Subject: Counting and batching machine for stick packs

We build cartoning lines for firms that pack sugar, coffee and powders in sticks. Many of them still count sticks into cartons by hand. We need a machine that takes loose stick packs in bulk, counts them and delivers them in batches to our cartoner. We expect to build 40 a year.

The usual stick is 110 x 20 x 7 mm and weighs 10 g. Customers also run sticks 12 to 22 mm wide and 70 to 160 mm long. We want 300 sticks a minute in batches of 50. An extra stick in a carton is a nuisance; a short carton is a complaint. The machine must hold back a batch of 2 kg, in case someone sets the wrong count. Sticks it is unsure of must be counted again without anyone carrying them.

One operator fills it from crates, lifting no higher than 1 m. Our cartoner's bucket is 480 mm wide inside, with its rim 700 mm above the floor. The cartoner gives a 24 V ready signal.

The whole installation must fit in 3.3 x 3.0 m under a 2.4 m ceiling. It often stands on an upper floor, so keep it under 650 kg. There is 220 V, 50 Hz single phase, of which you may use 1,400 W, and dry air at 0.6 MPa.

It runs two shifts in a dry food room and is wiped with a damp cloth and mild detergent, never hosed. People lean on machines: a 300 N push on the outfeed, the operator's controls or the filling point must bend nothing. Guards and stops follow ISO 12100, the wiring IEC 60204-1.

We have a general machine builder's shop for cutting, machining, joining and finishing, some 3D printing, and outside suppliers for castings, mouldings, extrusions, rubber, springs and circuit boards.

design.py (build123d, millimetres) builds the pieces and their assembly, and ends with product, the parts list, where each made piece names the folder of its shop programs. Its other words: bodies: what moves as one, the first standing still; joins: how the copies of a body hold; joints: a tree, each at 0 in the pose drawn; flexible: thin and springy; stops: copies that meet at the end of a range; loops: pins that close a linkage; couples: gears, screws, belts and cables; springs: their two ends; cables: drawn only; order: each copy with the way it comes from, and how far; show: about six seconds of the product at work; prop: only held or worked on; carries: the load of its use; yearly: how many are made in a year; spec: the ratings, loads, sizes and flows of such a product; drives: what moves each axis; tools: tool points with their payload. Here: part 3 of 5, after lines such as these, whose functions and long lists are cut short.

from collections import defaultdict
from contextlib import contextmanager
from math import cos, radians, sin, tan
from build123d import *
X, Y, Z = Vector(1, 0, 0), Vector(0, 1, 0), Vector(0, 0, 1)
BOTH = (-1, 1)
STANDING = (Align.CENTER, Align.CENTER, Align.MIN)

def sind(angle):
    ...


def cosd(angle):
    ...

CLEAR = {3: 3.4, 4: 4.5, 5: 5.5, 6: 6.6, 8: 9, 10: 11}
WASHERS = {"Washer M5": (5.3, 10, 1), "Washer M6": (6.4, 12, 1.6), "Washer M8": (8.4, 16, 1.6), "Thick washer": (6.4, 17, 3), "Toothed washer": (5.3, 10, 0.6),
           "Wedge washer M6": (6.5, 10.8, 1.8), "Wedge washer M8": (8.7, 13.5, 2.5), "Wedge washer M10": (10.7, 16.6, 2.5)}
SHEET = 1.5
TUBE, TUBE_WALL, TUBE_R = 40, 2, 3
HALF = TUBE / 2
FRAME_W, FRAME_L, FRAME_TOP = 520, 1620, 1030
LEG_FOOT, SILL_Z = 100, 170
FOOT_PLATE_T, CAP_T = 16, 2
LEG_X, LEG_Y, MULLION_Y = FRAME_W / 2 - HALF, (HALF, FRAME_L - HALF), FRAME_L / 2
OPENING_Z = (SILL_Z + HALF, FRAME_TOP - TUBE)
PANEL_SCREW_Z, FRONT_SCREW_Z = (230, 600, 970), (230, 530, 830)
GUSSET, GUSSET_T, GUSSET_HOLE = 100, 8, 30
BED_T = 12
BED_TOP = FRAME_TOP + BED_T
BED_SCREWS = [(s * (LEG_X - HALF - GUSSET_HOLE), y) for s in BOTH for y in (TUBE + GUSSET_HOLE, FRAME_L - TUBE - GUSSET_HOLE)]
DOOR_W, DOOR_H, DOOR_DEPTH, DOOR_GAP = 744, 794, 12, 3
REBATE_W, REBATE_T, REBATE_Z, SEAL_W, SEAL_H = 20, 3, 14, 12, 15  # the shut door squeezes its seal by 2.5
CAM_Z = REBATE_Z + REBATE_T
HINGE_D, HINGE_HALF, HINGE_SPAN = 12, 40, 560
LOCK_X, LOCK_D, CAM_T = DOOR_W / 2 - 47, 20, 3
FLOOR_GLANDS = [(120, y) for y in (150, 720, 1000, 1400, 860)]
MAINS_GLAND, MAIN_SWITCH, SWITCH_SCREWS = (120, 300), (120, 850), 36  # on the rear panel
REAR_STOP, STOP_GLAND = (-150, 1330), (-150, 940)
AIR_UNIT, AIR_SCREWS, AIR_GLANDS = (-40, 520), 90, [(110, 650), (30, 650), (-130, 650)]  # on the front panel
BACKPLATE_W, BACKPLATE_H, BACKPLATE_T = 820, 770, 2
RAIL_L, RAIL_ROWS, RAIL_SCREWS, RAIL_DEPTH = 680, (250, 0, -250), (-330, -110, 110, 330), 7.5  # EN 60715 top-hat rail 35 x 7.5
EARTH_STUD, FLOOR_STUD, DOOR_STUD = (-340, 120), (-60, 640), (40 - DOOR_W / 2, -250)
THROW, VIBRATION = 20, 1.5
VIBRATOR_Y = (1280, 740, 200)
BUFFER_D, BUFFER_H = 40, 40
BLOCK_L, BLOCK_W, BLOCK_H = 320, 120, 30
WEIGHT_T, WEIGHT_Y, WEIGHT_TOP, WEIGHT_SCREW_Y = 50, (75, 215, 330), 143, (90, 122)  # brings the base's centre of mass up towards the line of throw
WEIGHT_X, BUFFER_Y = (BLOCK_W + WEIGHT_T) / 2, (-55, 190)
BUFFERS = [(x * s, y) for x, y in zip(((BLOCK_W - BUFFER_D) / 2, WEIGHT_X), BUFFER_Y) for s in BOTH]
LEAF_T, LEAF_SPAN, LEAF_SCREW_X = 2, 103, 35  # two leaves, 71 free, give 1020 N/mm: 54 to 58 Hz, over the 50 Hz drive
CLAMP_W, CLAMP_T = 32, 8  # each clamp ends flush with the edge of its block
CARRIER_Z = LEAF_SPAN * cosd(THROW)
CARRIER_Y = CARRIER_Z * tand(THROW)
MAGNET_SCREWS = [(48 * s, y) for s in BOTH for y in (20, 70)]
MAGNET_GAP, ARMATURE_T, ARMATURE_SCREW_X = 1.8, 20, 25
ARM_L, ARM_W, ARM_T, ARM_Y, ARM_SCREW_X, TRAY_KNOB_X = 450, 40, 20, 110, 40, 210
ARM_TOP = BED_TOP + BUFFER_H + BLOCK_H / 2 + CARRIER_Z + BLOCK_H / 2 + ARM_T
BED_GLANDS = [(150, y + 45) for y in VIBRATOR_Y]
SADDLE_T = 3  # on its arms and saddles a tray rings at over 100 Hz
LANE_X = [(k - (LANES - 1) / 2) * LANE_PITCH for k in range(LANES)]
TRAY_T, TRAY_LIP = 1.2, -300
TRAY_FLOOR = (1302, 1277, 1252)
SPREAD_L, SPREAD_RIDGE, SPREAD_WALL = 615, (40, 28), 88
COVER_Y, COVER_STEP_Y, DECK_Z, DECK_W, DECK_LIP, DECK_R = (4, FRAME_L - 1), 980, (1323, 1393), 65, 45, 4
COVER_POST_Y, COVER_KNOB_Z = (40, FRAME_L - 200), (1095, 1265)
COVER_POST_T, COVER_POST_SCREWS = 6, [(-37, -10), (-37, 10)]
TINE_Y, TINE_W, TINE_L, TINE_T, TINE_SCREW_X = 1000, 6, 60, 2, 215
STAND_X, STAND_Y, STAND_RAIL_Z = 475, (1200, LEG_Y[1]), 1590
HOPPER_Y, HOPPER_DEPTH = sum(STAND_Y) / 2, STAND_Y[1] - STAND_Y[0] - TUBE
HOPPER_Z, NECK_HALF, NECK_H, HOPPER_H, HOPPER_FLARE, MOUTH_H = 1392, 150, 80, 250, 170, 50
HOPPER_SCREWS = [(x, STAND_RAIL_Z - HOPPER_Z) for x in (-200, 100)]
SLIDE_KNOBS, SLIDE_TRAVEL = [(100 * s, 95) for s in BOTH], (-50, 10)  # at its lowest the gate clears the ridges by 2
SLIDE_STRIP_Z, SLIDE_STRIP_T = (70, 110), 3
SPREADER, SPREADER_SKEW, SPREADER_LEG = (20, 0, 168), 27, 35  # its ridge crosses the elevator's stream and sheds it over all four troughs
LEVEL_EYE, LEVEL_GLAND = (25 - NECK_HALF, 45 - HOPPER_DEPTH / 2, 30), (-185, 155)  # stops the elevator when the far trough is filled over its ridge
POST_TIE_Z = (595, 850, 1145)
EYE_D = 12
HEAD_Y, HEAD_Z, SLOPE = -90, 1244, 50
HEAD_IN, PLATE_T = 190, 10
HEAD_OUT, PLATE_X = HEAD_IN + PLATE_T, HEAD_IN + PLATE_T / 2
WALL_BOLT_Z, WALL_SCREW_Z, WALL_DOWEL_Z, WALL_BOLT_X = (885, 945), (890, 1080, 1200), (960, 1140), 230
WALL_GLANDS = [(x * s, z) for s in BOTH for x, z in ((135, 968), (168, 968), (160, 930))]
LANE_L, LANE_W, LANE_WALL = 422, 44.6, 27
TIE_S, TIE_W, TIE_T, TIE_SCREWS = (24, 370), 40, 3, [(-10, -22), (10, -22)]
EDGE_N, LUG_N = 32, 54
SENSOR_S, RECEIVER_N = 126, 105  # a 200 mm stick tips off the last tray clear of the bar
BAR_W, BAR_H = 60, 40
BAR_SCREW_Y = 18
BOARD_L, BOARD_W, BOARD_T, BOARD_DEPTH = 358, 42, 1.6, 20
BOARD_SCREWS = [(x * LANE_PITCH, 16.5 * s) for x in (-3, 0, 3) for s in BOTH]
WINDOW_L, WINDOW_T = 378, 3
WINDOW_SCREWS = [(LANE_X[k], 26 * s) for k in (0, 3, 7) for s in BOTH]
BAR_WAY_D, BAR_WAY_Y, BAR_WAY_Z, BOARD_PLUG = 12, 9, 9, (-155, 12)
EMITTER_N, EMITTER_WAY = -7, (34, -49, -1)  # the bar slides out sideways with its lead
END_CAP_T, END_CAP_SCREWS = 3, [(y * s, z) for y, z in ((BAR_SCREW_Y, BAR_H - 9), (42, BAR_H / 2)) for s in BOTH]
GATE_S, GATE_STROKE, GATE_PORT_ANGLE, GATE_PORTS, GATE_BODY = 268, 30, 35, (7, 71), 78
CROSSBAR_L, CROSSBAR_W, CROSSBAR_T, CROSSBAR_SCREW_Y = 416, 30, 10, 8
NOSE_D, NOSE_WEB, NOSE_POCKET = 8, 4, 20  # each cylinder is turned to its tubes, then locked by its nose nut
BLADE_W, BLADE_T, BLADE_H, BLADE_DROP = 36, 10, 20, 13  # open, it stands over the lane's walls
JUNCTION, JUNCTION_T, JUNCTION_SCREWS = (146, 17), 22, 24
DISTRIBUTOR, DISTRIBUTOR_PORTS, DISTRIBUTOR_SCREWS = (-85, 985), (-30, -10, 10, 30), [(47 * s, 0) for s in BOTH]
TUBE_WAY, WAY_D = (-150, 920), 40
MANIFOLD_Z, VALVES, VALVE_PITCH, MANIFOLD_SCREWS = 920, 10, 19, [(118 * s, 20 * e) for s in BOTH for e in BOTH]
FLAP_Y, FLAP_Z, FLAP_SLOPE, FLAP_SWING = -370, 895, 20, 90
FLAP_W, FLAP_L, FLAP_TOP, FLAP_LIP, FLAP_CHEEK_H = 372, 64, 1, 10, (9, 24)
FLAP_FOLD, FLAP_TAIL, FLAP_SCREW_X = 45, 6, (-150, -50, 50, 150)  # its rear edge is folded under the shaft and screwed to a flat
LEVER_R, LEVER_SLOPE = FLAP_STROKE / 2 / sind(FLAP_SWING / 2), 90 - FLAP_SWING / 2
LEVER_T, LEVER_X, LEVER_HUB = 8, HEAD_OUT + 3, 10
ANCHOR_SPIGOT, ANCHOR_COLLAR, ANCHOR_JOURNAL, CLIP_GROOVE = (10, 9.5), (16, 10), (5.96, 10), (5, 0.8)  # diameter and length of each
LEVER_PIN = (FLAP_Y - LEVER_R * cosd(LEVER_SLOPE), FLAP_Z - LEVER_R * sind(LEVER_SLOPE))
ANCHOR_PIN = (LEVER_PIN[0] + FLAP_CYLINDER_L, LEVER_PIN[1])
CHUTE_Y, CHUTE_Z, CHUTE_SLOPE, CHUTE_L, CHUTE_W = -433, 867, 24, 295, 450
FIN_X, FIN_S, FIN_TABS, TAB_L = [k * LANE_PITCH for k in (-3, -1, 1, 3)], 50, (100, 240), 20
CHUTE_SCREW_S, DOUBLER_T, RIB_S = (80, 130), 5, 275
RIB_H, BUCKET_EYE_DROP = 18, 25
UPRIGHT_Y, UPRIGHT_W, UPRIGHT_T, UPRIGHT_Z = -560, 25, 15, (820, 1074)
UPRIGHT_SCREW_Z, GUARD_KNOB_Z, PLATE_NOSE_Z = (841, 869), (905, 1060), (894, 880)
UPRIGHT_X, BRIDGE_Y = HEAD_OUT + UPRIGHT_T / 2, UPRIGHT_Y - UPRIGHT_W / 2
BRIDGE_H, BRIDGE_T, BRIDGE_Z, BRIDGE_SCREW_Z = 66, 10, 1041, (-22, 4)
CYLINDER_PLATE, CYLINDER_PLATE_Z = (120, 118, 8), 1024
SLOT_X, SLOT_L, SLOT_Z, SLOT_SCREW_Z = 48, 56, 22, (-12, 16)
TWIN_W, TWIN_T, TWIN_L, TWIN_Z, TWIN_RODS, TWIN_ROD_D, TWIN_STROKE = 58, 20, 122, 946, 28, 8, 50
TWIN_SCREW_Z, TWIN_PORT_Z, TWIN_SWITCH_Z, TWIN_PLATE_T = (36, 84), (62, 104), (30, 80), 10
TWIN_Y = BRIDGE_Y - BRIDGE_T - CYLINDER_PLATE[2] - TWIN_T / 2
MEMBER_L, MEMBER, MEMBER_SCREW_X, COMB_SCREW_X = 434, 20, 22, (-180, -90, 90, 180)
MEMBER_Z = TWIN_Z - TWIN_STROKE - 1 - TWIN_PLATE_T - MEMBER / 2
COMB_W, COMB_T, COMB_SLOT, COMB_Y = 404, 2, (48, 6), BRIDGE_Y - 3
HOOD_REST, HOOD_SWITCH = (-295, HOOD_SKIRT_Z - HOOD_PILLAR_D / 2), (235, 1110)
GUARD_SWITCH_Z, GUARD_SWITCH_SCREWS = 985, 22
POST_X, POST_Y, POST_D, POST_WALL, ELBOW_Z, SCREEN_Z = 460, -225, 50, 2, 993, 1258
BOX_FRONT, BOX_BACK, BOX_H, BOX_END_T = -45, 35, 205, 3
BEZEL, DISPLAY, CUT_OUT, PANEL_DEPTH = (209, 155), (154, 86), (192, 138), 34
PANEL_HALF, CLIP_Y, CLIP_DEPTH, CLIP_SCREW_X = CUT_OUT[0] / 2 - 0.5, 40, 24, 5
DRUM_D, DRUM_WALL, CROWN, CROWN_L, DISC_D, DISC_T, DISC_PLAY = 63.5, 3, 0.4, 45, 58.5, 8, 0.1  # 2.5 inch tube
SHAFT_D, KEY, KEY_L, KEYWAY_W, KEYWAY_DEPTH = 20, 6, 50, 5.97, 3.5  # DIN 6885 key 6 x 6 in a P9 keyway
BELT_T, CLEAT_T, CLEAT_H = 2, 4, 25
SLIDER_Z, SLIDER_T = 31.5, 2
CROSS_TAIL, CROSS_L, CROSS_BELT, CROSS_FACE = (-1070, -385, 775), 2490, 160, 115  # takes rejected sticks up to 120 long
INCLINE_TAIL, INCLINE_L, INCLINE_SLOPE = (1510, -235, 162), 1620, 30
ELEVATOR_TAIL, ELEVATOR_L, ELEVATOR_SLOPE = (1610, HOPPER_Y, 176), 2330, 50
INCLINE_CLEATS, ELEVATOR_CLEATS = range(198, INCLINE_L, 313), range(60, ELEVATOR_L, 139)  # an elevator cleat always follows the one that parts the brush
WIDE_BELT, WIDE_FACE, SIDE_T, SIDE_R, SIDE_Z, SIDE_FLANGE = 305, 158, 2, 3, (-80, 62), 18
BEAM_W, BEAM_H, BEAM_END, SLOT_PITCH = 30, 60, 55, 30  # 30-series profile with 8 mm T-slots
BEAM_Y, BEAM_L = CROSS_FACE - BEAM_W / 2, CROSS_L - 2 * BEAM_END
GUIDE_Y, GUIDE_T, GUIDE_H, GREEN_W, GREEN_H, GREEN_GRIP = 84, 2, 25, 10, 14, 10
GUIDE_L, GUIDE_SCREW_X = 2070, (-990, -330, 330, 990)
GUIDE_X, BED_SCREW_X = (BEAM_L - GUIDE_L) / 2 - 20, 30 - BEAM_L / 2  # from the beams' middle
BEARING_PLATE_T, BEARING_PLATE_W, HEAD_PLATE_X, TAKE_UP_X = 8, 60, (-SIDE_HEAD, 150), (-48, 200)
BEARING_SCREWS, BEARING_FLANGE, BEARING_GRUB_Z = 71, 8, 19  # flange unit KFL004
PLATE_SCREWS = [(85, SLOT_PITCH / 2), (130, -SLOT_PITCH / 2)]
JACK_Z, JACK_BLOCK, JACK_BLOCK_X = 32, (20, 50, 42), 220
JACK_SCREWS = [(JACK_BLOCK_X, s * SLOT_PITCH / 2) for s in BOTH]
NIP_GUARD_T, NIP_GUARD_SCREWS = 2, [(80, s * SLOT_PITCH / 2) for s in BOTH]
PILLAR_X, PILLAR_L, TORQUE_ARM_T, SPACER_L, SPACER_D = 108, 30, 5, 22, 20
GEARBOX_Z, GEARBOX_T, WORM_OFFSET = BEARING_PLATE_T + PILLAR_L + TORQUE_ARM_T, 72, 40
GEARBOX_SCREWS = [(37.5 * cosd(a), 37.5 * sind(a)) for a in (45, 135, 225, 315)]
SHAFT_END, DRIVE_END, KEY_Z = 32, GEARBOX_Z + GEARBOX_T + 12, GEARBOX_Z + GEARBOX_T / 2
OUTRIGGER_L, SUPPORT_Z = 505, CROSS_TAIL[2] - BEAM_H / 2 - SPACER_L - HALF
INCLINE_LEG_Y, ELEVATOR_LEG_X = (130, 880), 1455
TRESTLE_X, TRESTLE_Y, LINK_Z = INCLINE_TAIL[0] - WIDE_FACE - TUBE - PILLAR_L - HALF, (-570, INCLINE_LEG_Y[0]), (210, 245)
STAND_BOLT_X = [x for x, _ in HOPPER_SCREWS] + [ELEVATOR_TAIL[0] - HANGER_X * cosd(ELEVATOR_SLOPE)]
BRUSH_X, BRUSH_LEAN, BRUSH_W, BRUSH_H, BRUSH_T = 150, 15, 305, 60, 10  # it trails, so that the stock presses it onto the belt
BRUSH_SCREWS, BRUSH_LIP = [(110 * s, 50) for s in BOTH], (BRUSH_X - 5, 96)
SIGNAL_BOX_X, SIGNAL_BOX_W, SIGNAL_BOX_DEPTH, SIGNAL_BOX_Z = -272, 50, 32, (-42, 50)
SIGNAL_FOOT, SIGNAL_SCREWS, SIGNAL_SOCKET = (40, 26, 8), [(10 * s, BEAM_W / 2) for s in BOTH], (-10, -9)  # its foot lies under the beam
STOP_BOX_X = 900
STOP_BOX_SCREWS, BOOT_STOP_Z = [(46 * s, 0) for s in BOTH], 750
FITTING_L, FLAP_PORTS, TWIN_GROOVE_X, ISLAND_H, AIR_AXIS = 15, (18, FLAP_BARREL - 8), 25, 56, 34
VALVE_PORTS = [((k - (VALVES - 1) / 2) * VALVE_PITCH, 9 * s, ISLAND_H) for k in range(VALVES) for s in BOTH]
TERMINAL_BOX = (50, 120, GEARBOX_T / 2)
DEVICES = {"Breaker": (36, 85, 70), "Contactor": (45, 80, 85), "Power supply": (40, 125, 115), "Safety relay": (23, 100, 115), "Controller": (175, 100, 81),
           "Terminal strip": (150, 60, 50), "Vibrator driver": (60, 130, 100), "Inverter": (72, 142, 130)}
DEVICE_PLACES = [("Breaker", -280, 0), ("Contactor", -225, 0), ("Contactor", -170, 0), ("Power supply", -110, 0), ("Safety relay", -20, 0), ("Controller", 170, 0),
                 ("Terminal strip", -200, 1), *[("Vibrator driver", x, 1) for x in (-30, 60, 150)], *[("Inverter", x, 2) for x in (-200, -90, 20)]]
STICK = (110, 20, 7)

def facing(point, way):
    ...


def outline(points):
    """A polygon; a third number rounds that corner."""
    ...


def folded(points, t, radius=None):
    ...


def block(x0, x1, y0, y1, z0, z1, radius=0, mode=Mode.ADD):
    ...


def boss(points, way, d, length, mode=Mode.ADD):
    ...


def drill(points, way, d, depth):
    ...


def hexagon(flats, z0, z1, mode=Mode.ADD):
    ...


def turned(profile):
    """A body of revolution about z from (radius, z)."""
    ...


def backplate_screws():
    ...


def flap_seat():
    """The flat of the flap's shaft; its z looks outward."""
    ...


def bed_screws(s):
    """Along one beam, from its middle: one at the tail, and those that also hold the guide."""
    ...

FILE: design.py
def make_air_plug():
    with BuildPart() as part:  # 7.2 mm quick coupling
        turned([(3, 0), (8, 0), (8, 26), (6, 26), (6, 34), (4.7, 36), (4.7, 38), (6, 40), (5, 42), (5, 46), (3, 46)])
    return part.part


def make_bearing_housing():
    ear = BEARING_SCREWS / 2 + 9.5
    with BuildPart() as part:
        extrude(outline([(-ear, -7, 6), (0, -31, 27), (ear, -7, 6), (ear, 7, 6), (0, 31, 27), (-ear, 7, 6)]), BEARING_FLANGE, dir=Z)
        boss([(0, 0)], Z, 50, 16)
        drill([(0, 0)], Z, 30, 16)
        drill([(0, 0, 5)], Z, 36, 7)
        drill([(s * BEARING_SCREWS / 2, 0) for s in BOTH], Z, 10, BEARING_FLANGE)
    return part.part


def make_bearing_insert():
    r = SHAFT_D / 2
    with BuildPart() as part:
        turned([(r, 1), (14.95, 1), (14.95, 5.05), (17.95, 5.05), (17.95, 11.95), (14.95, 11.95), (14.95, 22), (r, 22)])
        drill([(0, 0, BEARING_GRUB_Z)], Y, 4, 15)
    return part.part


def make_gearmotor(motor_d, motor_l):
    worm = (-WORM_OFFSET, 0, GEARBOX_T / 2)
    with BuildPart() as part:
        block(-72, 50, -50, 50, 0, GEARBOX_T, 12)
        boss([(0, 0, -3)], Z, 50, 3)
        for y, d, length in ((50, 60, 12), (62, 90, 12), (74, motor_d - 12, motor_l - 45), (29 + motor_l, motor_d, 45)):
            boss([Vector(worm) + Y * y], Y, d, length)
        with Locations(facing(Vector(worm) + Y * 80, Y)):
            with PolarLocations(motor_d / 2 - 5, 20):
                Box(8, 2.5, motor_l - 51, align=STANDING)  # cooling fins
        block(-WORM_OFFSET, TERMINAL_BOX[0], 85, 155, 4, GEARBOX_T - 4, 5)
        boss([TERMINAL_BOX], X, 18, 15)
        drill([(0, 0, -3)], Z, 30, GEARBOX_T + 3)
        drill([(0, 0, 26)], Z, 66, 20)
        drill(GEARBOX_SCREWS, Z, 6, 14)
    return part.part


def make_hollow_shaft():
    r = SHAFT_D / 2
    with BuildPart() as part:
        turned([(r, -3), (14.95, -3), (14.95, 26.05), (32.9, 26.05), (32.9, 45.95), (14.95, 45.95), (14.95, GEARBOX_T + 10), (r, GEARBOX_T + 10)])
        block(0, r + 2.8, -KEY / 2, KEY / 2, -3, GEARBOX_T + 10, mode=Mode.SUBTRACT)
        drill([(0, 0, GEARBOX_T + 5)], -Y, 4, 15)
    return part.part


def make_belt(length, width, cleats=()):
    with BuildPart() as part:
        with BuildSketch(Plane.XZ):
            with Locations((length / 2, 0)):
                SlotCenterToCenter(length, DRUM_D + 2 * BELT_T)
            if cleats:
                with Locations(*[(x, 0) for x in cleats]):
                    RectangleRounded(CLEAT_T, DRUM_D + 2 * (BELT_T + CLEAT_H), 1.5)
            with Locations((length / 2, 0)):
                SlotCenterToCenter(length, DRUM_D, mode=Mode.SUBTRACT)
        extrude(amount=width / 2, both=True)
    return part.part


def make_green_guide():
    half, top, jaw = GREEN_W / 2, GREEN_H - GREEN_GRIP, GUIDE_T / 2 - 0.02
    right = [(jaw, 0), (jaw, 1 - GREEN_GRIP), (jaw + 1, -GREEN_GRIP), (half, -GREEN_GRIP), (half, top, 2)]
    with BuildPart() as part:
        extrude(Plane.YZ * outline(right + [(-p[0],) + p[1:] for p in right[::-1]]), GUIDE_L / 2, both=True)
    return part.part


def make_strip_brush():
    half, bristles = BRUSH_W / 2, BRUSH_H - 20
    with BuildPart() as part:
        block(-half, half, bristles, BRUSH_H, 0, BRUSH_T)
        block(-half, half, 0, bristles, 0, BRUSH_T - 2)
        drill(BRUSH_SCREWS, Z, CLEAR[4], BRUSH_T)
    return part.part


# ---------------------------------------------------------------- bought controls

def make_mounting_rail():
    hat = [(-17.5, RAIL_DEPTH - 1), (-13.5, RAIL_DEPTH - 1), (-13.5, 0), (13.5, 0), (13.5, RAIL_DEPTH - 1), (17.5, RAIL_DEPTH - 1)]
    with BuildPart() as part:
        extrude(Plane.YZ * folded(hat, 1, 0.5), RAIL_L / 2, both=True)
        drill([(x, 0) for x in RAIL_SCREWS], Z, CLEAR[5], 1)
    return part.part


def make_rail_device(name):
    """A unit that clips on the 35 mm rail, with a row of terminals at its top and at its bottom."""
    width, height, depth = DEVICES[name]
    w, h, front = width / 2, height / 2, RAIL_DEPTH + depth
    with BuildPart() as part:
        block(-w, w, -h, h, RAIL_DEPTH, front - 16)
        block(-w, w, 16 - h, h - 16, RAIL_DEPTH, front)
        block(3 - w, w - 3, 0, h - 19, front - 1, front, mode=Mode.SUBTRACT)
        with Locations((0, 0, front - 16)):
            with GridLocations(9, height - 16, int(width // 9), 2):
                Cylinder(2.2, 6, mode=Mode.SUBTRACT)
        for s in BOTH:
            clip = [(17.5, RAIL_DEPTH), (17.5, RAIL_DEPTH - 1), (17, RAIL_DEPTH - 1), (17.8, 3.5), (19, 3.5), (19, RAIL_DEPTH)]
            extrude(Plane.YZ * outline([(s * y, z) for y, z in clip]), w - 2, both=True)
    return part.part


def make_main_switch():
    with BuildPart() as part:
        block(-44, 44, -33, 33, 0, 12, 6)
        boss([(0, 0, -55)], Z, 45, 75)
        block(-6, 6, -28, 28, 20, 36, 4)
        drill([(s * SWITCH_SCREWS, 0) for s in BOTH], Z, 4, 9)
    return part.part


def make_mains_plug():
    with BuildPart() as part:
        turned([(0, 0), (12, 0), (14, 25), (22, 40), (22, 115), (19, 115), (19, 80), (0, 80)])
        boss([(9 * cosd(a), 9 * sind(a), 80) for a in (90, 210, 330)], Z, 5, 32)
    return part.part


def make_stop_box():
    with BuildPart() as part:
        block(-56, 56, -12, 12, 0, 8, 4)
        block(-35, 35, -50, 20, 0, 52, 6)
        drill(STOP_BOX_SCREWS, Z, CLEAR[6], 8)
    return part.part


def make_stop_button():
    with BuildPart() as part:
        turned([(0, 0), (14, 0), (14, 16), (20, 18), (20, 30, 6), (0, 30)])
    return part.part


def make_signal_box():
    """Its back lies on the beam's face, and its foot under the beam."""
    half, (low, top), (foot_w, foot_l, foot_t) = SIGNAL_BOX_W / 2, SIGNAL_BOX_Z, SIGNAL_FOOT
    with BuildPart() as part:
        extrude(Pos(Z=low) * outline([(-half, 0), (-half, -SIGNAL_BOX_DEPTH, 22), (half, -SIGNAL_BOX_DEPTH, 22), (half, 0)]), top - low, dir=Z)
        fillet([e for e in part.edges().filter_by(Axis.Z, reverse=True) if e.center().Y < -1], 3)
        block(-foot_w / 2, foot_w / 2, -5, foot_l, -BEAM_H / 2 - foot_t, -BEAM_H / 2, 4)
        boss([SIGNAL_SOCKET + (low,)], -Z, 12, 6)
        drill(SIGNAL_SCREWS, -Z, CLEAR[6], -low)
    return part.part


def make_junction_box():
    with BuildPart() as part:
        block(-16, 16, -18, 18, 0, JUNCTION_T, 3)
        boss([(-24, 0, 14)], X, 12, 48)  # M12 sockets, each on a face of its own
        boss([(0, 0, JUNCTION_T)], Z, 12, 6)
        drill([(0, s * JUNCTION_SCREWS / 2) for s in BOTH], Z, CLEAR[3], JUNCTION_T)
    return part.part


def make_sensor_distributor():
    with BuildPart() as part:
        block(-54, 54, -15, 15, 0, JUNCTION_T, 4)
        boss([(x, 0, JUNCTION_T) for x in DISTRIBUTOR_PORTS], Z, 10, 4)
        boss([(-54, 0, 14)], -X, 12, 8)
        drill(DISTRIBUTOR_SCREWS, Z, CLEAR[3], JUNCTION_T)
    return part.part


def make_photo_eye():
    with BuildPart() as part:
        turned([(0, -14), (EYE_D / 2, -14, 0.5), (EYE_D / 2, 28), (3.5, 34), (0, 34)])
        hexagon(17, 0, 4)
    return part.part


def make_guard_switch():
    with BuildPart() as part:
        block(-11, 11, -18, 18, 0, 10, 2)
        drill([(0, s * GUARD_SWITCH_SCREWS / 2) for s in BOTH], Z, CLEAR[4], 10)
    return part.part


def make_guard_magnet():
    with BuildPart() as part:
        block(-8, 8, -14, 14, 0, 4, 2)
    return part.part


def make_touch_panel():
    with BuildPart() as part:
        block(-BEZEL[0] / 2, BEZEL[0] / 2, -BEZEL[1] / 2, BEZEL[1] / 2, 0, 6, 6)
        chamfer(part.edges().group_by(Axis.Z)[-1], 1.5)
        block(-PANEL_HALF, PANEL_HALF, 0.5 - CUT_OUT[1] / 2, CUT_OUT[1] / 2 - 0.5, -PANEL_DEPTH, 0, 2)
        block(-DISPLAY[0] / 2, DISPLAY[0] / 2, -DISPLAY[1] / 2, DISPLAY[1] / 2, 4.5, 6, mode=Mode.SUBTRACT)
        with Locations(*[(s * PANEL_HALF, e * CLIP_Y, -CLIP_DEPTH) for s in BOTH for e in BOTH]):
            Box(6, 12, 4, mode=Mode.SUBTRACT)
        block(-25, 25, -30, 10, -PANEL_DEPTH - 20, -PANEL_DEPTH, 2)  # supply and network plugs
    return part.part


def make_panel_clip():
    """Hooks into the panel's side; its screw bears on the housing, behind the bezel."""
    with BuildPart() as part:
        block(0, 10, -6, 6, -5, 5)
        block(-3, 0, -6, 6, -2, 2)
        drill([(CLIP_SCREW_X, 0, -5)], Z, 4, 10)
    return part.part


def make_display():
    with BuildPart() as part:
        block(-DISPLAY[0] / 2, DISPLAY[0] / 2, -DISPLAY[1] / 2, DISPLAY[1] / 2, 4.5, 5.5)
    return part.part


def make_stick_pack():
    length, width, high = STICK
    end = [(length / 2 - 18, 0, 10), (length / 2 - 8, high / 2 - 0.4), (length / 2, high / 2 - 0.4)]
    end += [(p[0], high - p[1]) + p[2:] for p in end[::-1]]
    with BuildPart() as part:
        extrude(Plane.YZ * outline(end + [(-p[0],) + p[1:] for p in end[::-1]]), width / 2, both=True)
    return part.part


# ---------------------------------------------------------------- where each copy goes, in the order of assembly

PLACES, BODIES, JOINS, ORDER = defaultdict(list), {"frame": []}, [], []
benches, carriers = [ORDER], ["frame"]


def heading(place, way):
    """A direction of a piece, in the machine's axes."""
    return (place * Pos(way)).position - place.position


def numbers(vector):
    return [round(v, 5) for v in vector]


def front(y):
    """Stands a plate up at y, with its z toward the viewer."""
    return Location(Plane.XZ.offset(-y))


def side(x):
    """Stands a plate up at x, with its z to the right."""
    return Location(Plane.YZ.offset(x))


def lying(point, way):
    """A level tube, with its x downward."""
    return Location(Plane(point, x_dir=-Z, z_dir=way))


def copy_of(name, place, body=None, **joins):
    PLACES[name].append(place)
    copy = f"{name}-{len(PLACES[name])}"
    BODIES.setdefault(body or carriers[-1], []).append(copy)
    for kind, others in joins.items():
        JOINS.extend([copy, other, kind] for other in ([others] if isinstance(others, str) else others))
    return copy


def step(names, way, travel):
    benches[-1].append({"put": names, "from": numbers(way), "travel": travel})


def put(name, place, way=Z, travel=40, **joins):
    """Fits one copy; it comes from way, in the piece's own axes."""
    copy = copy_of(name, place, **joins)
    step([copy], heading(place, way), travel)
    return copy


def put_all(name, places, way=Z, travel=40, **joins):
    names = [copy_of(name, place, **joins) for place in places]
    step(names, heading(places[0], way), travel)
    return names


def fasten(name, frame, points, out=Z, washer=None, **joins):
    """Screws, knobs or nuts that bear at these points of a frame and come from the direction out."""
    seats = [frame * facing(p, out) for p in points]
    if washer:
        put_all(washer, seats, travel=10)
        seats = [seat * Pos(Z=WASHERS[washer][2]) for seat in seats]
    length = name.rpartition("x")[2]
    return put_all(name, seats, travel=int(length) + 4 if length.isdigit() else 20, **joins)


def by_way_of(*moves):
    """The last step's way in goes round corners; these moves follow its first one, outward."""
    last = benches[-1][-1]
    last["path"] = [numbers(move) for move in (Vector(last.pop("from")) * last.pop("travel"), *moves)]


@contextmanager
def group(name, way, travel):
    """What is built on the bench and then fitted as one."""
    benches.append([])
    yield
    steps = benches.pop()
    benches[-1].append({"group": name, "steps": steps})
    step(["@" + name], way, travel)


@contextmanager
def moving(body):
    carriers.append(body)
    yield
    carriers.pop()


MACHINE = Location()
LANE = Pos(0, HEAD_Y, HEAD_Z) * Rot(X=SLOPE)
CHUTE = Pos(0, CHUTE_Y, CHUTE_Z) * Rot(X=CHUTE_SLOPE)
FLAP = Pos(0, FLAP_Y, FLAP_Z) * Rot(X=FLAP_SLOPE)
LEVER = Pos(0, FLAP_Y, FLAP_Z) * Rot(X=LEVER_SLOPE) * side(LEVER_X)
FLAP_CYLINDER = Pos(HEAD_OUT + ANCHOR_COLLAR[1] + ANCHOR_JOURNAL[1] / 2, *ANCHOR_PIN) * front(0)
GATES = [LANE * Pos(x, -GATE_S, LUG_N + CROSSBAR_T) for x in LANE_X]
TWIN = Pos(0, TWIN_Y, TWIN_Z)
ISLAND = front(-PLATE_T) * Pos(Y=MANIFOLD_Z)
JUNCTION_BOX = LANE * Pos(-HEAD_OUT, -JUNCTION[0], JUNCTION[1]) * Rot(Y=-90)
SENSOR_BOX = side(-HEAD_OUT) * Pos(DISTRIBUTOR) * Rot(X=180)
GUARD_SWITCHES = [side(HEAD_OUT + UPRIGHT_T) * Pos(UPRIGHT_Y, GUARD_SWITCH_Z), front(-PLATE_T) * Pos(HOOD_SWITCH)]
SCREEN = Pos(POST_X, POST_Y, SCREEN_Z + BOX_H / 2)
BAY_Y = (LEG_Y[0] + MULLION_Y) / 2
DOOR = Location(Plane((-FRAME_W / 2, BAY_Y, sum(OPENING_Z) / 2), x_dir=-Y, z_dir=X))
HINGE = Pos(-FRAME_W / 2 - HINGE_D / 2 - 0.5, MULLION_Y - HALF - DOOR_GAP / 2, sum(OPENING_Z) / 2)
BACKPLATE = Location(Plane((LEG_X - HALF - BACKPLATE_T, BAY_Y, PANEL_SCREW_Z[1]), x_dir=-Y, z_dir=-X))
REAR = front(FRAME_L) * Rot(Y=180)

FRAME_EARTH, DOOR_EARTH = Pos(*FLOOR_STUD, SILL_Z - HALF), DOOR * Pos(*DOOR_STUD, SHEET) * Rot(Z=90)
HOPPER = Pos(0, HOPPER_Y, HOPPER_Z)
CROSS = Pos(CROSS_TAIL)
INCLINE = Pos(INCLINE_TAIL) * Rot(Z=90) * Rot(Y=-INCLINE_SLOPE)
ELEVATOR = Pos(ELEVATOR_TAIL) * Rot(Z=180) * Rot(Y=-ELEVATOR_SLOPE)
BEAM_FRONT = front(CROSS_TAIL[1] - CROSS_FACE) * Pos(Y=CROSS_TAIL[2])
SIGNAL_BOX = Pos(SIGNAL_BOX_X, CROSS_TAIL[1] - CROSS_FACE, CROSS_TAIL[2])
STOP_BOXES = [BEAM_FRONT * Pos(STOP_BOX_X, SLOT_PITCH / 2), REAR * Pos(*REAR_STOP, SHEET),
              side(INCLINE_TAIL[0] + WIDE_FACE + TUBE) * Pos(INCLINE_LEG_Y[1], BOOT_STOP_Z) * Rot(Z=-90)]
MOVING_STICKS = {**{f"stick in lane {k + 1}": (LANE * Pos(LANE_X[k], -s), LANE_L - 5 - STICK[0] / 2 - s) for k, s in ((0, 115), (3, 145), (6, 165))},
                 **{f"batch stick {k + 1}": (CHUTE * Pos(x, -98), 165) for k, x in enumerate((-160, -100, -75, -10, 15, 95))},
                 **{f"rejected stick {k + 1}": (Pos(x, CROSS_TAIL[1], CROSS_TAIL[2] + DRUM_D / 2 + BELT_T), 640) for k, x in enumerate((460, 740))}}
RETURNING_STICKS = {f"returning stick {k + 1}": INCLINE * Pos(INCLINE_CLEATS[cleat] + (CLEAT_T + STICK[1]) / 2, y, DRUM_D / 2 + BELT_T)
                    for k, (cleat, y) in enumerate(((-1, 85), (-1, -30), (-2, 90)))}
SUPPORTS = (-LEG_X, LEG_X, TRESTLE_X)


def stand_legs(name, spots, top=None):
    """Legs with their foot plates, and caps if their tops are open."""
    legs = []
    for x, y in spots:
        legs.append(put(name, Pos(x, y, LEG_FOOT)))
        put("Foot plate", Pos(x, y, LEG_FOOT - FOOT_PLATE_T), -Z, weld=legs[-1])
        if top:
            put("Tube cap", Pos(x, y, top), weld=legs[-1])
    return legs


def fit_feet(spots):
    put_all("Thin nut M16", [Pos(x, y, LEG_FOOT - FOOT_PLATE_T - 8) for x, y in spots], -Z)
    put_all("Levelling foot", [Pos(x, y) for x, y in spots], -Z, 60)


def fit_glands(frame, points):
    fasten("Gland", frame, [p + (SHEET,) for p in points])
    fasten("Gland nut", frame, points, -Z)


def fit_stop_box(seat, screw):
    step([copy_of("Stop box", seat), copy_of("Stop button", seat * Pos(0, -15, 52))], heading(seat, Z), 40)
    fasten(screw, seat * Pos(Z=8), STOP_BOX_SCREWS)


def fit_earth_stud(seat, wall):
    fasten("Earth stud", seat, [(0, 0, -wall)], -Z)
    for name, z in (("Toothed washer", 0), ("Earth lug", 0.6), ("Earth nut", 1.6)):
        put(name, seat * Pos(Z=z))


def weld_sleeves(name, tube, middles, way):
    put_all(name, [facing(Vector(p) - way * HALF, way) for p in middles], travel=TUBE + 4, weld=tube)


def set_rivet_nuts(post, x, y, *ways):
    """For the panels' screws, in the faces of a post that look these ways."""
    for way in ways:
        fasten("Rivet nut", Pos(way * HALF), [(x, y, z) for z in (FRONT_SCREW_Z if way == -Y else PANEL_SCREW_Z)], way, crimp=post)


def weld_frame():
    corners = [(s * LEG_X, y) for y in LEG_Y for s in BOTH]
    posts = [(s * STAND_X, y) for y in STAND_Y for s in BOTH]
    legs = stand_legs("Left front leg", corners[:1]) + stand_legs("Right front leg", corners[1:2]) + stand_legs("Rear leg", corners[2:])
    long_rails, cross_rails = {}, {}
    for level, z in enumerate((SILL_Z, FRAME_TOP - HALF)):
        for k, s in enumerate(BOTH):
            long_rails[level, k] = put("Long rail", lying((s * LEG_X, TUBE, z), Y), Y * -s, 60, weld=legs[k::2])
            cross_rails[level, k] = put("Cross rail", lying((HALF - LEG_X, LEG_Y[k], z), X), Y * s, 60, weld=legs[2 * k:2 * k + 2])
    for k, s in enumerate(BOTH):
        put("Mullion", Pos(s * LEG_X, MULLION_Y, OPENING_Z[0]), X * s, 60, weld=[long_rails[0, k], long_rails[1, k]])
        arm = put("Conveyor arm", lying((s * LEG_X, 0, SUPPORT_Z), -Y), weld=legs[k])
        put("Tube cap", lying((s * LEG_X, -OUTRIGGER_L, SUPPORT_Z), -Y), weld=arm)
        weld_sleeves("Small sleeve", arm, [(s * LEG_X, CROSS_TAIL[1] + e * BEAM_Y, SUPPORT_Z) for e in BOTH], Z)
        weld_sleeves("Large sleeve", legs[k], [(s * WALL_BOLT_X, HALF, z) for z in WALL_BOLT_Z], -Y)
    for turn, (k, end) in enumerate(((0, 0), (1, 0), (1, 1), (0, 1))):
        corner = Pos(BOTH[k] * (LEG_X - HALF), LEG_Y[end] - BOTH[end] * HALF, FRAME_TOP - GUSSET_T)
        put("Gusset", corner * Rot(Z=90 * turn), weld=[long_rails[1, k], cross_rails[1, end]])
    put("Cabinet floor", Pos(Z=SILL_Z - HALF - SHEET), -Z, 70, weld=[rails[0, k] for rails in (long_rails, cross_rails) for k in (0, 1)])
    for s, post, rail in zip(BOTH, ("Mullion-1", legs[0]), (long_rails[0, 0], long_rails[1, 0])):
        put("Door jamb", DOOR * Pos(s * ((DOOR_W - REBATE_W) / 2 + DOOR_GAP), 0, REBATE_Z), -Z, weld=post)
        put("Door sill", Pos(Z=s * ((DOOR_H - REBATE_W) / 2 + DOOR_GAP)) * DOOR * Pos(Z=REBATE_Z), -Z, weld=rail)
    stand = stand_legs("Stand post", posts, STAND_RAIL_Z + HALF)
    for k, s in enumerate(BOTH):
        rail = put("Stand rail", lying((HALF - STAND_X, STAND_Y[k], STAND_RAIL_Z), X), -X, 60, weld=stand[2 * k:2 * k + 2])
        weld_sleeves("Small sleeve", rail, [(x, STAND_Y[k], STAND_RAIL_Z) for x in STAND_BOLT_X], Y)
        put("Stand brace", lying((s * STAND_X, STAND_Y[0] + HALF, SILL_Z), Y), Y * -s, 60, weld=stand[k::2])
        for y, post, inner in zip(STAND_Y, stand[k::2], (long_rails[0, k], legs[2 + k])):
            put("Stand tie", lying((s * FRAME_W / 2, y, SILL_Z), X * s), X, 120, weld=[post, inner])
    for leg, corner, ways in zip(legs, corners, ((-Y,), (-Y, -X, X), (Y, -X), (Y, X))):
        set_rivet_nuts(leg, *corner, *ways)
    set_rivet_nuts("Mullion-1", -LEG_X, MULLION_Y, -X)
    set_rivet_nuts("Mullion-2", LEG_X, MULLION_Y, -X, X)
    hang_door()
    fit_earth_stud(FRAME_EARTH, SHEET)
    fit_feet(corners + posts)
    fit_glands(Pos(Z=SILL_Z - HALF) * Rot(X=180), [(x, -y) for x, y in FLOOR_GLANDS])


def hang_door():
    door = put("Door", DOOR, -Z, body="door")
    for s in BOTH:
        place = HINGE * Pos(Z=s * HINGE_SPAN / 2)
        step([copy_of("Hinge pin half", place, weld="Mullion-1"), copy_of("Hinge socket half", place, "door", weld=door)], -X, 30)
    seal = copy_of("Door seal", DOOR * Pos(Z=SHEET), "door", glue=door)
    benches[-1].append({"put": [seal], "in_place": "wound"})  # laid off the roll round the open door
    lock = DOOR * Pos(X=LOCK_X)
    step([copy_of("Lock barrel", lock, "door"), copy_of("Lock spindle", lock, "lock")], -X, 40)
    with moving("door"):
        put("Barrel nut", lock * Pos(Z=SHEET))
        fit_earth_stud(DOOR_EARTH, SHEET)
    with moving("lock"):
        put("Lock cam", lock * Pos(Z=CAM_Z))
        fasten("Cap screw M6x12", lock, [(0, 0, CAM_Z + CAM_T)], washer="Washer M6")


def fit_controls():
    with group("backplate", -X, 40):
        put("Backplate", BACKPLATE * Pos(Z=-BACKPLATE_T))
        fasten("Rivet nut", BACKPLATE, [(x, y) for x in RAIL_SCREWS for y in RAIL_ROWS], crimp="Backplate-1")
        rails = put_all("Mounting rail", [BACKPLATE * Pos(Y=y) for y in RAIL_ROWS])
        fasten("Button screw M5x10", BACKPLATE, [(x, y, 1) for x in RAIL_SCREWS for y in RAIL_ROWS])
        fit_earth_stud(BACKPLATE * Pos(EARTH_STUD), BACKPLATE_T)
        for name, x, row in DEVICE_PLACES:
            put(name, BACKPLATE * Pos(x, RAIL_ROWS[row]), snap=rails[row])
    by_way_of(Y * -(BACKPLATE_W + OUTRIGGER_L + TUBE))
    for point in backplate_screws():
        fasten("Button screw M5x10", BACKPLATE, [point])
    with group("front panel", -Y, OUTRIGGER_L + TUBE):
        put("Front panel", front(0))
        put("Air unit", front(-SHEET) * Pos(AIR_UNIT))
        fasten("Button screw M5x10", front(0) * Pos(AIR_UNIT), [(s * AIR_SCREWS / 2, 0) for s in BOTH], -Z)
        fit_glands(front(0), AIR_GLANDS)
    fasten("Button screw M5x10", front(-SHEET), [(s * LEG_X, z) for s in BOTH for z in FRONT_SCREW_Z])


def fit_vibrators():
    put("Bed", Pos(Z=FRAME_TOP), -Y, FRAME_L + TUBE)
    fasten("Cap screw M8x20", Pos(Z=BED_TOP), BED_SCREWS)
    fasten("Gland", Pos(Z=BED_TOP), BED_GLANDS)
    for stage in (2, 1, 0):
        body, y = f"tray {stage + 1}", VIBRATOR_Y[stage]
        base = Pos(0, y, BED_TOP + BUFFER_H + BLOCK_H / 2)
        carrier = base * Pos(0, CARRIER_Y, CARRIER_Z)
        put_all("Rubber buffer", [Pos(0, y, BED_TOP) * Pos(p) for p in BUFFERS])
        with group(f"vibrator {stage + 1}", Z, 100):
            put("Vibrator base", base)
            step([copy_of("Drive magnet", base * Pos(Z=BLOCK_H / 2)), copy_of("Armature", base * Pos(Z=CARRIER_Z - BLOCK_H / 2), body)], Z, 40)
            fasten("Cap screw M6x16", base * Pos(Z=BLOCK_H / 2 + 6), MAGNET_SCREWS, washer="Wedge washer M6")
            with moving(body):
                put("Tray carrier", carrier)
                fasten("Cap screw M8x45", carrier, [(s * ARMATURE_SCREW_X, -CARRIER_Y, BLOCK_H / 2) for s in BOTH], washer="Wedge washer M8")
            for e in BOTH:
                leaf = base * Location(Plane((0, e * BLOCK_L / 2, 0), x_dir=X * -e, z_dir=Vector(0, cosd(THROW), -sind(THROW)) * e))
                put("Leaf spring", leaf)
                for height, holder in ((0, "frame"), (LEAF_SPAN, body)):
                    with moving(holder):
                        put("Spring clamp", leaf * Pos(0, height, LEAF_T))
                        fasten("Cap screw M8x25", leaf, [(s * LEAF_SCREW_X, height, LEAF_T + CLAMP_T) for s in BOTH], washer="Wedge washer M8")
            for s in BOTH:
                put("Counterweight", base * side(s * WEIGHT_X - WEIGHT_T / 2), Z * s)
                fasten("Cap screw M10x70", base, [(s * (WEIGHT_X + WEIGHT_T / 2), y) for y in WEIGHT_SCREW_Y], X * s, washer="Wedge washer M10")
        for name, z in (("Wedge washer M8", 0), ("Cap screw M8x40", WASHERS["Wedge washer M8"][2])):
            fasten(name, base * Pos(Z=BLOCK_H / 2 + z), BUFFERS)
            by_way_of(Z * 200)
        arms = [Pos(0, y + CARRIER_Y + e * ARM_Y, ARM_TOP) for e in BOTH]
        with moving(body):
            for arm in arms:
                put("Tray arm", arm * Pos(Z=-ARM_T))
                fasten("Countersunk screw M6x35", arm, [(s * ARM_SCREW_X, 0) for s in BOTH])
            with group(f"tray weldment {stage + 1}", Z, 100):
                lip = Pos(0, y + TRAY_LIP, TRAY_FLOOR[stage])
                tray = put("Grooved tray" if stage else "Spreading tray", lip)
                put_all(("Rear saddle", "Middle saddle", "Front saddle")[stage], arms, -Z, 60, weld=tray)
                if not stage:
                    put("Tray end", lip * front(SPREAD_L + TRAY_T), -Z, weld=tray)
            for arm in arms:
                for s in BOTH:
                    for name, z in (("Wedge washer M6", 0), ("Star knob M6x20", WASHERS["Wedge washer M6"][2])):
                        fasten(name, arm, [(s * TRAY_KNOB_X, 0, SADDLE_T + z)])
                        by_way_of(X * (100 * s) - Y * 70, Z * 450)


def fit_covers():
    for s, name in zip(BOTH, ("Left cover", "Right cover")):
        for y in COVER_POST_Y:
            post = Pos(s * FRAME_W / 2, y, BED_TOP) * Rot(Z=90 - 90 * s)
            put("Cover post", post)
            fasten("Cap screw M6x16", post * Pos(Z=COVER_POST_T), COVER_POST_SCREWS)
        with group(name.lower(), Z, 120):
            cover = put(name, Pos(s * FRAME_W / 2, 0, FRAME_TOP))
            put("Cover step", front(COVER_STEP_Y) * Pos(s * (FRAME_W / 2 + SHEET - DECK_W / 2), DECK_Z[0]), weld=cover)
            fasten("Clinch nut M4", MACHINE, [(s * TINE_SCREW_X, TINE_Y, DECK_Z[1] - SHEET)], -Z, press=cover)
        fasten("Star knob M6x10", MACHINE, [(s * (FRAME_W / 2 + SHEET), y, z) for y in COVER_POST_Y for z in COVER_KNOB_Z], X * s)
    put("Tine bar", Pos(0, TINE_Y, DECK_Z[1]), travel=TINE_L + 10)
    fasten("Button screw M4x8", MACHINE, [(s * TINE_SCREW_X, TINE_Y, DECK_Z[1] + TINE_T) for s in BOTH])


def fit_hopper_plate(name, s, nuts, **joins):
    face = HOPPER * front(s * (HOPPER_DEPTH / 2 - SHEET))
    with group(name.lower(), Y * s, 40):
        plate = put(name, face * Pos(Z=-SHEET * (s > 0)), **joins)
        fasten("Clinch nut M6", face, nuts, Z * s, press=plate)
    return plate


def fit_hopper():
    inside = HOPPER_DEPTH / 2 - SHEET
    with group("hopper", Z, HOPPER_H):
        back = fit_hopper_plate("Hopper back", 1, HOPPER_SCREWS)
        walls = [put("Hopper flank", HOPPER * Pos(X=-NECK_HALF), -Y, weld=back), put("Hopper side", HOPPER * side(NECK_HALF), weld=back)]
        walls.append(put("Spreader", HOPPER * Pos(SPREADER) * Rot(Z=SPREADER_SKEW), travel=HOPPER_H, weld=back))
        put("Eye tab", HOPPER * Pos(LEVEL_EYE) * Rot(Z=90), -Y, weld=walls[0])
        fit_hopper_plate("Hopper front", -1, HOPPER_SCREWS + SLIDE_KNOBS, weld=walls)
        fasten("Photo eye", HOPPER * Pos(Z=SHEET), [LEVEL_EYE])
        fasten("Eye nut", HOPPER, [LEVEL_EYE], -Z)
    for s in BOTH:
        fasten("Cap screw M6x45", HOPPER * front(s * (HOPPER_DEPTH / 2 + TUBE)), HOPPER_SCREWS, Z * -s)
    fit_glands(HOPPER * front(-inside), [LEVEL_GLAND])
    put("Slide gate", HOPPER * front(-HOPPER_DEPTH / 2), body="slide gate")
    put("Slide strip", HOPPER * front(-HOPPER_DEPTH / 2 - SHEET))
    fasten("Star knob M6x10", HOPPER * front(-HOPPER_DEPTH / 2 - SHEET - SLIDE_STRIP_T), SLIDE_KNOBS)
    ties = [copy_of("Cable tie", Pos(-STAND_X, STAND_Y[0], z), tie="Stand post-1") for z in POST_TIE_Z]
    benches[-1].append({"put": ties, "in_place": "tied"})


def mount(frame, face, x, s):
    """The seat of a bearing plate: z outward, x toward the other drum."""
    return frame * Location(Plane((x, s * face, 0), x_dir=-X if x else X, z_dir=Y * s))


def motor_place(frame, face, length, s):
    """Every gearmotor's motor stands upward."""
    return mount(frame, face, length, s) * Pos(Z=GEARBOX_Z) * Rot(Z=90 - 90 * s)


def fit_drums(title, frame, length, size, motor, motor_side):
    """Both drums of a belt with their bearings, the take-up, the belt and its gearmotor."""
    face, width = (CROSS_FACE, CROSS_BELT) if size == "Narrow" else (WIDE_FACE, WIDE_BELT)
    for x, end in ((0, "tail"), (length, "drive")):
        body, axis = f"{title.lower()} {end} drum", mount(frame, 0, x, motor_side)
        with moving(body), group(body + " weldment", heading(axis, -X), 100):
            shell = put(f"{size} drum", axis)
            discs = [put("Drum disc", axis * facing((0, 0, s * (width / 2 - DISC_T)), Z * s), weld=shell) for s in BOTH]
            shaft = put(f"{size} {end} shaft", axis, travel=2 * face + TUBE, weld=discs)
        for s in BOTH:
            seat = mount(frame, face, x, s)
            top = seat * Pos(Z=BEARING_PLATE_T)
            put("Head plate" if x else "Take-up plate", seat, travel=DRIVE_END + 5)
            fasten("Cap screw M6x16" if size == "Narrow" else "Cap screw M6x20", top, PLATE_SCREWS, washer="Washer M6")
            step([copy_of("Bearing housing", top), copy_of("Bearing insert", top, body)], heading(top, Z), DRIVE_END)
            fasten("Cap screw M8x16", top, [(e * BEARING_SCREWS / 2, 0, BEARING_FLANGE) for e in BOTH], washer="Washer M8")
            fasten("Set screw M4x5", top, [(0, SHAFT_D / 2 + 5, BEARING_GRUB_Z)], Y, body=body)
            if not x:
                put("Jack block", seat * Pos(X=JACK_BLOCK_X))
                fasten("Cap screw M6x50", seat * Pos(Z=JACK_BLOCK[2]), JACK_SCREWS)
                fasten("Nut M8", seat, [(TAKE_UP_X[1] - BEARING_PLATE_T, 0, JACK_Z)], -X)
                fasten("Hex bolt M8x60", seat, [(JACK_BLOCK_X - JACK_BLOCK[0] / 2 - 60, 0, JACK_Z)], -X)
    benches[-1].append({"put": [copy_of(f"{title} belt", frame)], "in_place": "wound"})  # drawn round the drums, and closed by its pin
    seat = mount(frame, face, length, motor_side)
    gearbox = seat * Pos(Z=GEARBOX_Z)
    put("Drum key", seat * Location(Plane((SHAFT_D / 2 - KEYWAY_DEPTH, 0, KEY_Z), x_dir=Z, z_dir=X)), travel=10, body=body, press=shaft)
    put("Long spacer", seat * Pos(PILLAR_X, 0, BEARING_PLATE_T))
    with group(f"{title.lower()} gearmotor", heading(seat, Z), DRIVE_END):
        step([copy_of(f"{motor} gearmotor", motor_place(frame, face, length, motor_side)), copy_of(f"{motor} hollow shaft", gearbox, body)], heading(seat, Z), 40)
        put("Torque arm", gearbox * Pos(Z=-TORQUE_ARM_T), -Z)
        fasten("Cap screw M6x16", gearbox * Pos(Z=-TORQUE_ARM_T), GEARBOX_SCREWS, -Z)
    fasten("Cap screw M8x45", gearbox, [(PILLAR_X, 0)], washer="Wedge washer M8")
    fasten("Set screw M4x5", gearbox, [(0, -SHAFT_D / 2 - 5, GEARBOX_T + 5)], -Y, body=body)


def fit_cross_conveyor():
    middle, (_, y, z) = CROSS * Pos(X=CROSS_L / 2), CROSS_TAIL
    spots = [(TRESTLE_X, leg_y) for leg_y in TRESTLE_Y]
    with group("trestle", Z, 40):
        legs = stand_legs("Trestle leg", spots, SUPPORT_Z + HALF)
        rails = put_all("Trestle rail", [lying((TRESTLE_X, spots[0][1] + HALF, high), Y) for high in (SILL_Z, SUPPORT_Z)], Y, 60, weld=legs)
        weld_sleeves("Small sleeve", rails[1], [(TRESTLE_X, y + s * BEAM_Y, SUPPORT_Z) for s in BOTH], Z)
        weld_sleeves("Large sleeve", legs[1], [(*spots[1], high) for high in LINK_Z], X)
        fit_feet(spots)
    supports = [(x, y + s * BEAM_Y) for x in SUPPORTS for s in BOTH]
    put_all("Spacer", [Pos(*p, SUPPORT_Z + HALF) for p in supports])
    with group("cross conveyor", Z, 200):
        for s in BOTH:
            nuts = [middle * Pos(*p, BEAM_H / 2) for p in bed_screws(s)]
            nuts += [Pos(x, y + s * BEAM_Y, z - BEAM_H / 2) * Rot(X=180) for x in SUPPORTS]
            nuts += [mount(CROSS, CROSS_FACE, x, s) * Pos(p) for x in (0, CROSS_L) for p in PLATE_SCREWS]
            nuts += [mount(CROSS, CROSS_FACE, 0, s) * Pos(p) for p in JACK_SCREWS]
            inner_faces = [mount(CROSS, BEAM_W - CROSS_FACE, x, -s) for x in (0, CROSS_L)]
            nuts += [face * Pos(p) for face in inner_faces for p in NIP_GUARD_SCREWS]
            if s < 0:
                nuts += [SIGNAL_BOX * Pos(*p, -BEAM_H / 2) * Rot(X=180) for p in SIGNAL_SCREWS] + [STOP_BOXES[0] * Pos(p) for p in STOP_BOX_SCREWS]
            with group(f"{'front' if s < 0 else 'rear'} beam", Y * s, 40):
                put("Conveyor beam", middle * Pos(Y=s * BEAM_Y))
                put_all("Slot nut", nuts, X, BEAM_L)
                for face in inner_faces:
                    put("Nip guard", face)
                    fasten("Button screw M6x10", face * Pos(Z=NIP_GUARD_T), NIP_GUARD_SCREWS)
        put("Conveyor bed", middle * Pos(Z=BEAM_H / 2))
        fasten("Button screw M6x10", middle, [(BED_SCREW_X, s * BEAM_Y, SLIDER_Z) for s in BOTH])
        for turn in (0, 180):
            guide = middle * Pos(X=GUIDE_X) * Rot(Z=turn) * Pos(0, GUIDE_Y, SLIDER_Z)
            strip = put("Guide strip", guide)
            fasten("Button screw M6x12", guide, [(x, BEAM_Y - GUIDE_Y, GUIDE_T) for x in GUIDE_SCREW_X])
            put("Green guide", guide * Pos(0, GUIDE_T / 2, GUIDE_H), clamp=strip)
        fit_drums("Cross", CROSS, CROSS_L, "Narrow", "Cross", 1)
        put("Signal box", SIGNAL_BOX, -Y)
        fasten("Cap screw M6x16", SIGNAL_BOX * Pos(Z=-BEAM_H / 2 - SIGNAL_FOOT[2]), SIGNAL_SCREWS, -Z)
        fit_stop_box(STOP_BOXES[0], "Cap screw M6x16")
    fasten("Cap screw M6x70", Pos(Z=SUPPORT_Z - HALF), supports, -Z)


def fit_sensor_bar(name, place, way, travel):
    with group(name.lower(), way, travel):
        put(f"{name} housing", place)
        board = place * Pos(Z=BOARD_DEPTH) * Rot(X=180)
        put(f"{name} board", board)
        fasten("Button screw M3x8", board * Pos(Z=BOARD_T), BOARD_SCREWS)
        put("Sensor window", place * Rot(X=180))
        fasten("Button screw M3x10", place * Pos(Z=-WINDOW_T), WINDOW_SCREWS, -Z)


def fit_side_plate(s):
    with group(f"{'left' if s < 0 else 'right'} side plate", X * s, 40):
        plate = put("Side plate", side(s * PLATE_X - PLATE_T / 2))
        put("Flap bush", facing((s * HEAD_IN, FLAP_Y, FLAP_Z), X * s), -Z, press=plate)
        fasten("Wide grommet", MACHINE, [(s * HEAD_OUT, *TUBE_WAY)], X * s, press=plate)
        put("Hood pillar", facing((s * HEAD_OUT, *HOOD_REST), X * s))
        fasten("Button screw M6x20", MACHINE, [(s * HEAD_IN, *HOOD_REST)], X * -s)
        if s > 0:
            put("Anchor pin", side(HEAD_OUT) * Pos(ANCHOR_PIN))
            fasten("Cap screw M6x12", side(HEAD_IN), [ANCHOR_PIN], -Z, washer="Thick washer")


def fit_lanes():
    fit_side_plate(-1)
    with group("lanes", X, 40):
        ties = put_all("Lane tie", [LANE * Pos(Y=-s) for s in TIE_S])
        for x in LANE_X:
            lane = put("Lane", LANE * Pos(X=x), weld=ties)  # spot welds
            put("Lane pane", LANE * Pos(x, -SENSOR_S), glue=lane)
    put("Flap shaft", FLAP * Rot(X=90 - FLAP_FOLD) * side(0), body="flap")
    fit_side_plate(1)
    for e in BOTH:
        for name, x, out in (("Button screw M5x20", HEAD_OUT, X), ("Lock nut M5", HEAD_IN - TIE_T, -X)):
            fasten(name, LANE, [(e * x, -tie - s, n) for tie in TIE_S for s, n in TIE_SCREWS], out * e)
        by_way_of(heading(LANE, -Z) * 300)
    with group("head wall", Y, 100):
        wall = put("Head wall", front(0))
        put_all("Spring pin 4x20", [facing((s * PLATE_X, 0, z), -Y) for s in BOTH for z in WALL_DOWEL_Z], press=wall)
        fasten("Gland", front(-PLATE_T), WALL_GLANDS)
        put("Valve island", ISLAND)
        fasten("Button screw M5x16", ISLAND * Pos(Z=8), MANIFOLD_SCREWS)
        fasten("Air fitting", ISLAND, VALVE_PORTS)
    fasten("Cap screw M6x25", front(0), [(s * PLATE_X, z) for s in BOTH for z in WALL_SCREW_Z], -Z)
    bar = LANE * Pos(0, -SENSOR_S, EMITTER_N) * Rot(X=180)
    fit_sensor_bar("Emitter", bar, -X, 2 * HEAD_OUT + 20)
    for s in BOTH:
        put("Emitter cap", bar * side(s * (HEAD_OUT + END_CAP_T / 2) - END_CAP_T / 2), Z * s)
        fasten("Button screw M5x16", bar * side(s * (HEAD_OUT + END_CAP_T)), END_CAP_SCREWS, Z * s)
    fasten("Small grommet", bar, [(-HEAD_OUT - END_CAP_T, -BAR_WAY_Y, BAR_WAY_Z)], -X, press="Emitter cap-1")
    bar = LANE * Pos(0, -SENSOR_S, RECEIVER_N)
    fit_sensor_bar("Receiver", bar, heading(LANE, Z), 40)
    fasten("Cap screw M4x30", bar, [(s * PLATE_X, e * BAR_SCREW_Y, BAR_H - 20) for s in BOTH for e in BOTH])
    fasten("Small grommet", bar, [(-HEAD_OUT - 2, -BAR_WAY_Y, BAR_WAY_Z)], -X, press="Receiver housing-1")
    fasten("Wide grommet", MACHINE, [(-HEAD_OUT, POST_Y, ELBOW_Z)], -X, press="Side plate-1")


def fit_gates():
    crossbar = LANE * Pos(0, -GATE_S, LUG_N)
    with group("gate row", heading(LANE, Z), 60):
        put("Gate crossbar", crossbar)
        for k, gate in enumerate(GATES, 1):
            barrel = gate * Rot(Z=180 - GATE_PORT_ANGLE)
            step([copy_of("Gate cylinder", barrel), copy_of("Gate rod", barrel, f"gate {k}")], heading(LANE, Z), 40)
            fasten("Nose nut", gate, [(0, 0, -NOSE_WEB)], -Z)
            fasten("Air fitting", barrel, [(6, 0, z) for z in GATE_PORTS], X)
            with moving(f"gate {k}"):
                put("Thin nut M4", gate * Pos(Z=-BLADE_DROP), -Z)
                put("Gate blade", gate * Pos(Z=-BLADE_DROP), -Z)
    fasten("Button screw M5x20", crossbar, [(s * PLATE_X, e * CROSSBAR_SCREW_Y, CROSSBAR_T) for s in BOTH for e in BOTH])


def fit_flap():
    with moving("flap"):
        with group("flap weldment", heading(FLAP, flap_seat().z_dir), 100):
            flap = put("Flap", FLAP)
            put_all("Flap cheek", [FLAP * Pos(Z=FLAP_TOP) * side(s * (FLAP_W - SHEET) / 2 - SHEET / 2) for s in BOTH], Y, weld=flap)
        fasten("Button screw M4x8", FLAP * Location(flap_seat()), [(x, 0, SHEET) for x in FLAP_SCREW_X])
        lever = put("Flap lever", LEVER)
        put("Spring pin 3x20", LEVER * facing((0, LEVER_HUB, LEVER_T / 2), -Y), press=[lever, "Flap shaft-1"])
    step([copy_of("Flap cylinder", FLAP_CYLINDER, "flap cylinder"), copy_of("Flap rod", FLAP_CYLINDER, "flap rod")], X, 40)
    fasten("Air fitting", FLAP_CYLINDER, [(0, 10, z) for z in FLAP_PORTS], Y, body="flap cylinder")
    put("E-clip", side(HEAD_OUT + ANCHOR_COLLAR[1] + ANCHOR_JOURNAL[1]) * Pos(ANCHOR_PIN) * Rot(Z=90), -X, 12, snap="Anchor pin-1")
    put("Short shoulder screw", side(LEVER_X + LEVER_T) * Pos(LEVER_PIN), body="flap")


def fit_collector():
    rib = CHUTE * Pos(0, -RIB_S, -SHEET) * front(0)
    for s in BOTH:
        put("Upright", Pos(s * UPRIGHT_X, UPRIGHT_Y, UPRIGHT_Z[0]), travel=80)
        fasten("Button screw M6x25", MACHINE, [(s * (HEAD_OUT + UPRIGHT_T), UPRIGHT_Y, z) for z in UPRIGHT_SCREW_Z], X * s)
    with group("chute", -Z, 80):
        chute = put("Chute", CHUTE)
        put_all("Chute fin", [CHUTE * side(x - SHEET / 2) for x in FIN_X], Y, weld=chute)
        doublers = put_all("Chute doubler", [CHUTE * Pos(s * PLATE_X, 0, -SHEET) for s in BOTH], -Z, weld=chute)
        put("Chute rib", rib, -Y, weld=[chute, *doublers])
        fasten("Photo eye", rib, [(0, -BUCKET_EYE_DROP)], -Z)
        fasten("Eye nut", rib, [(0, -BUCKET_EYE_DROP, DOUBLER_T)])
    fasten("Button screw M5x16", CHUTE, [(e * PLATE_X, -s, -SHEET - DOUBLER_T) for e in BOTH for s in CHUTE_SCREW_S], -Z)
    bridge = front(BRIDGE_Y) * Pos(Y=BRIDGE_Z)
    put("Bridge", bridge)
    fasten("Countersunk screw M5x20", bridge, [(s * UPRIGHT_X, z, BRIDGE_T) for s in BOTH for z in BRIDGE_SCREW_Z])
    put("Cylinder plate", front(BRIDGE_Y - BRIDGE_T) * Pos(Y=CYLINDER_PLATE_Z))
    fasten("Button screw M6x20", bridge, [(s * SLOT_X, z, BRIDGE_T + CYLINDER_PLATE[2]) for s in BOTH for z in SLOT_SCREW_Z], washer="Washer M6")
    with group("collector gate", -Y, 150):
        step([copy_of("Twin cylinder", TWIN), copy_of("Twin rods", TWIN, "collector")], Z, 40)
        fasten("Air fitting", TWIN, [(-TWIN_W / 2, 0, z) for z in TWIN_PORT_Z], -X)
        put_all("Reed switch", [TWIN * Pos(s * TWIN_GROOVE_X, 2 - TWIN_T / 2, z) for s, z in zip(BOTH, TWIN_SWITCH_Z)], travel=TWIN_L, clamp="Twin cylinder-1")
        member = Pos(0, TWIN_Y, MEMBER_Z)
        with moving("collector"):
            put("Cross member", member, -Z)
            put("Stop comb", member * Pos(Z=-MEMBER / 2), -Z)
            under = member * Pos(Z=-MEMBER / 2 - COMB_T)
            fasten("Button screw M5x30", under, [(s * MEMBER_SCREW_X, 0) for s in BOTH], -Z)
            fasten("Button screw M5x10", under, [(x, 0) for x in COMB_SCREW_X], -Z)
    fasten("Cap screw M5x20", TWIN, [(0, 7 - TWIN_T / 2, z) for z in TWIN_SCREW_Z], -Y)

def fit_head():
    with group("head", -Y, OUTRIGGER_L + TUBE):
        fit_lanes()
        fit_gates()
        fit_flap()
        fit_collector()
        for name, seat, screws in (("Junction box", JUNCTION_BOX, [(0, s * JUNCTION_SCREWS / 2) for s in BOTH]), ("Sensor distributor", SENSOR_BOX, DISTRIBUTOR_SCREWS)):
            put(name, seat)
            fasten("Cap screw M3x30", seat * Pos(Z=JUNCTION_T), screws)
        for switch in GUARD_SWITCHES:
            put("Guard switch", switch)
            fasten("Button screw M4x20", switch, [(0, s * GUARD_SWITCH_SCREWS / 2, 10) for s in BOTH])
    fasten("Cap screw M6x20", front(-PLATE_T), [(s * WALL_BOLT_X, BED_TOP - BED_T / 2) for s in BOTH])
    for s in BOTH:
        bolts = [(s * WALL_BOLT_X, z) for z in WALL_BOLT_Z]
        fasten("Cap screw M8x60", front(-PLATE_T), bolts)
        by_way_of(X * (200 * s))
        fasten("Lock nut M8", front(TUBE), bolts, -Z)
        by_way_of(X * WALL_BOLT_X, Y * FRAME_L if s < 0 else Z * FRAME_TOP)
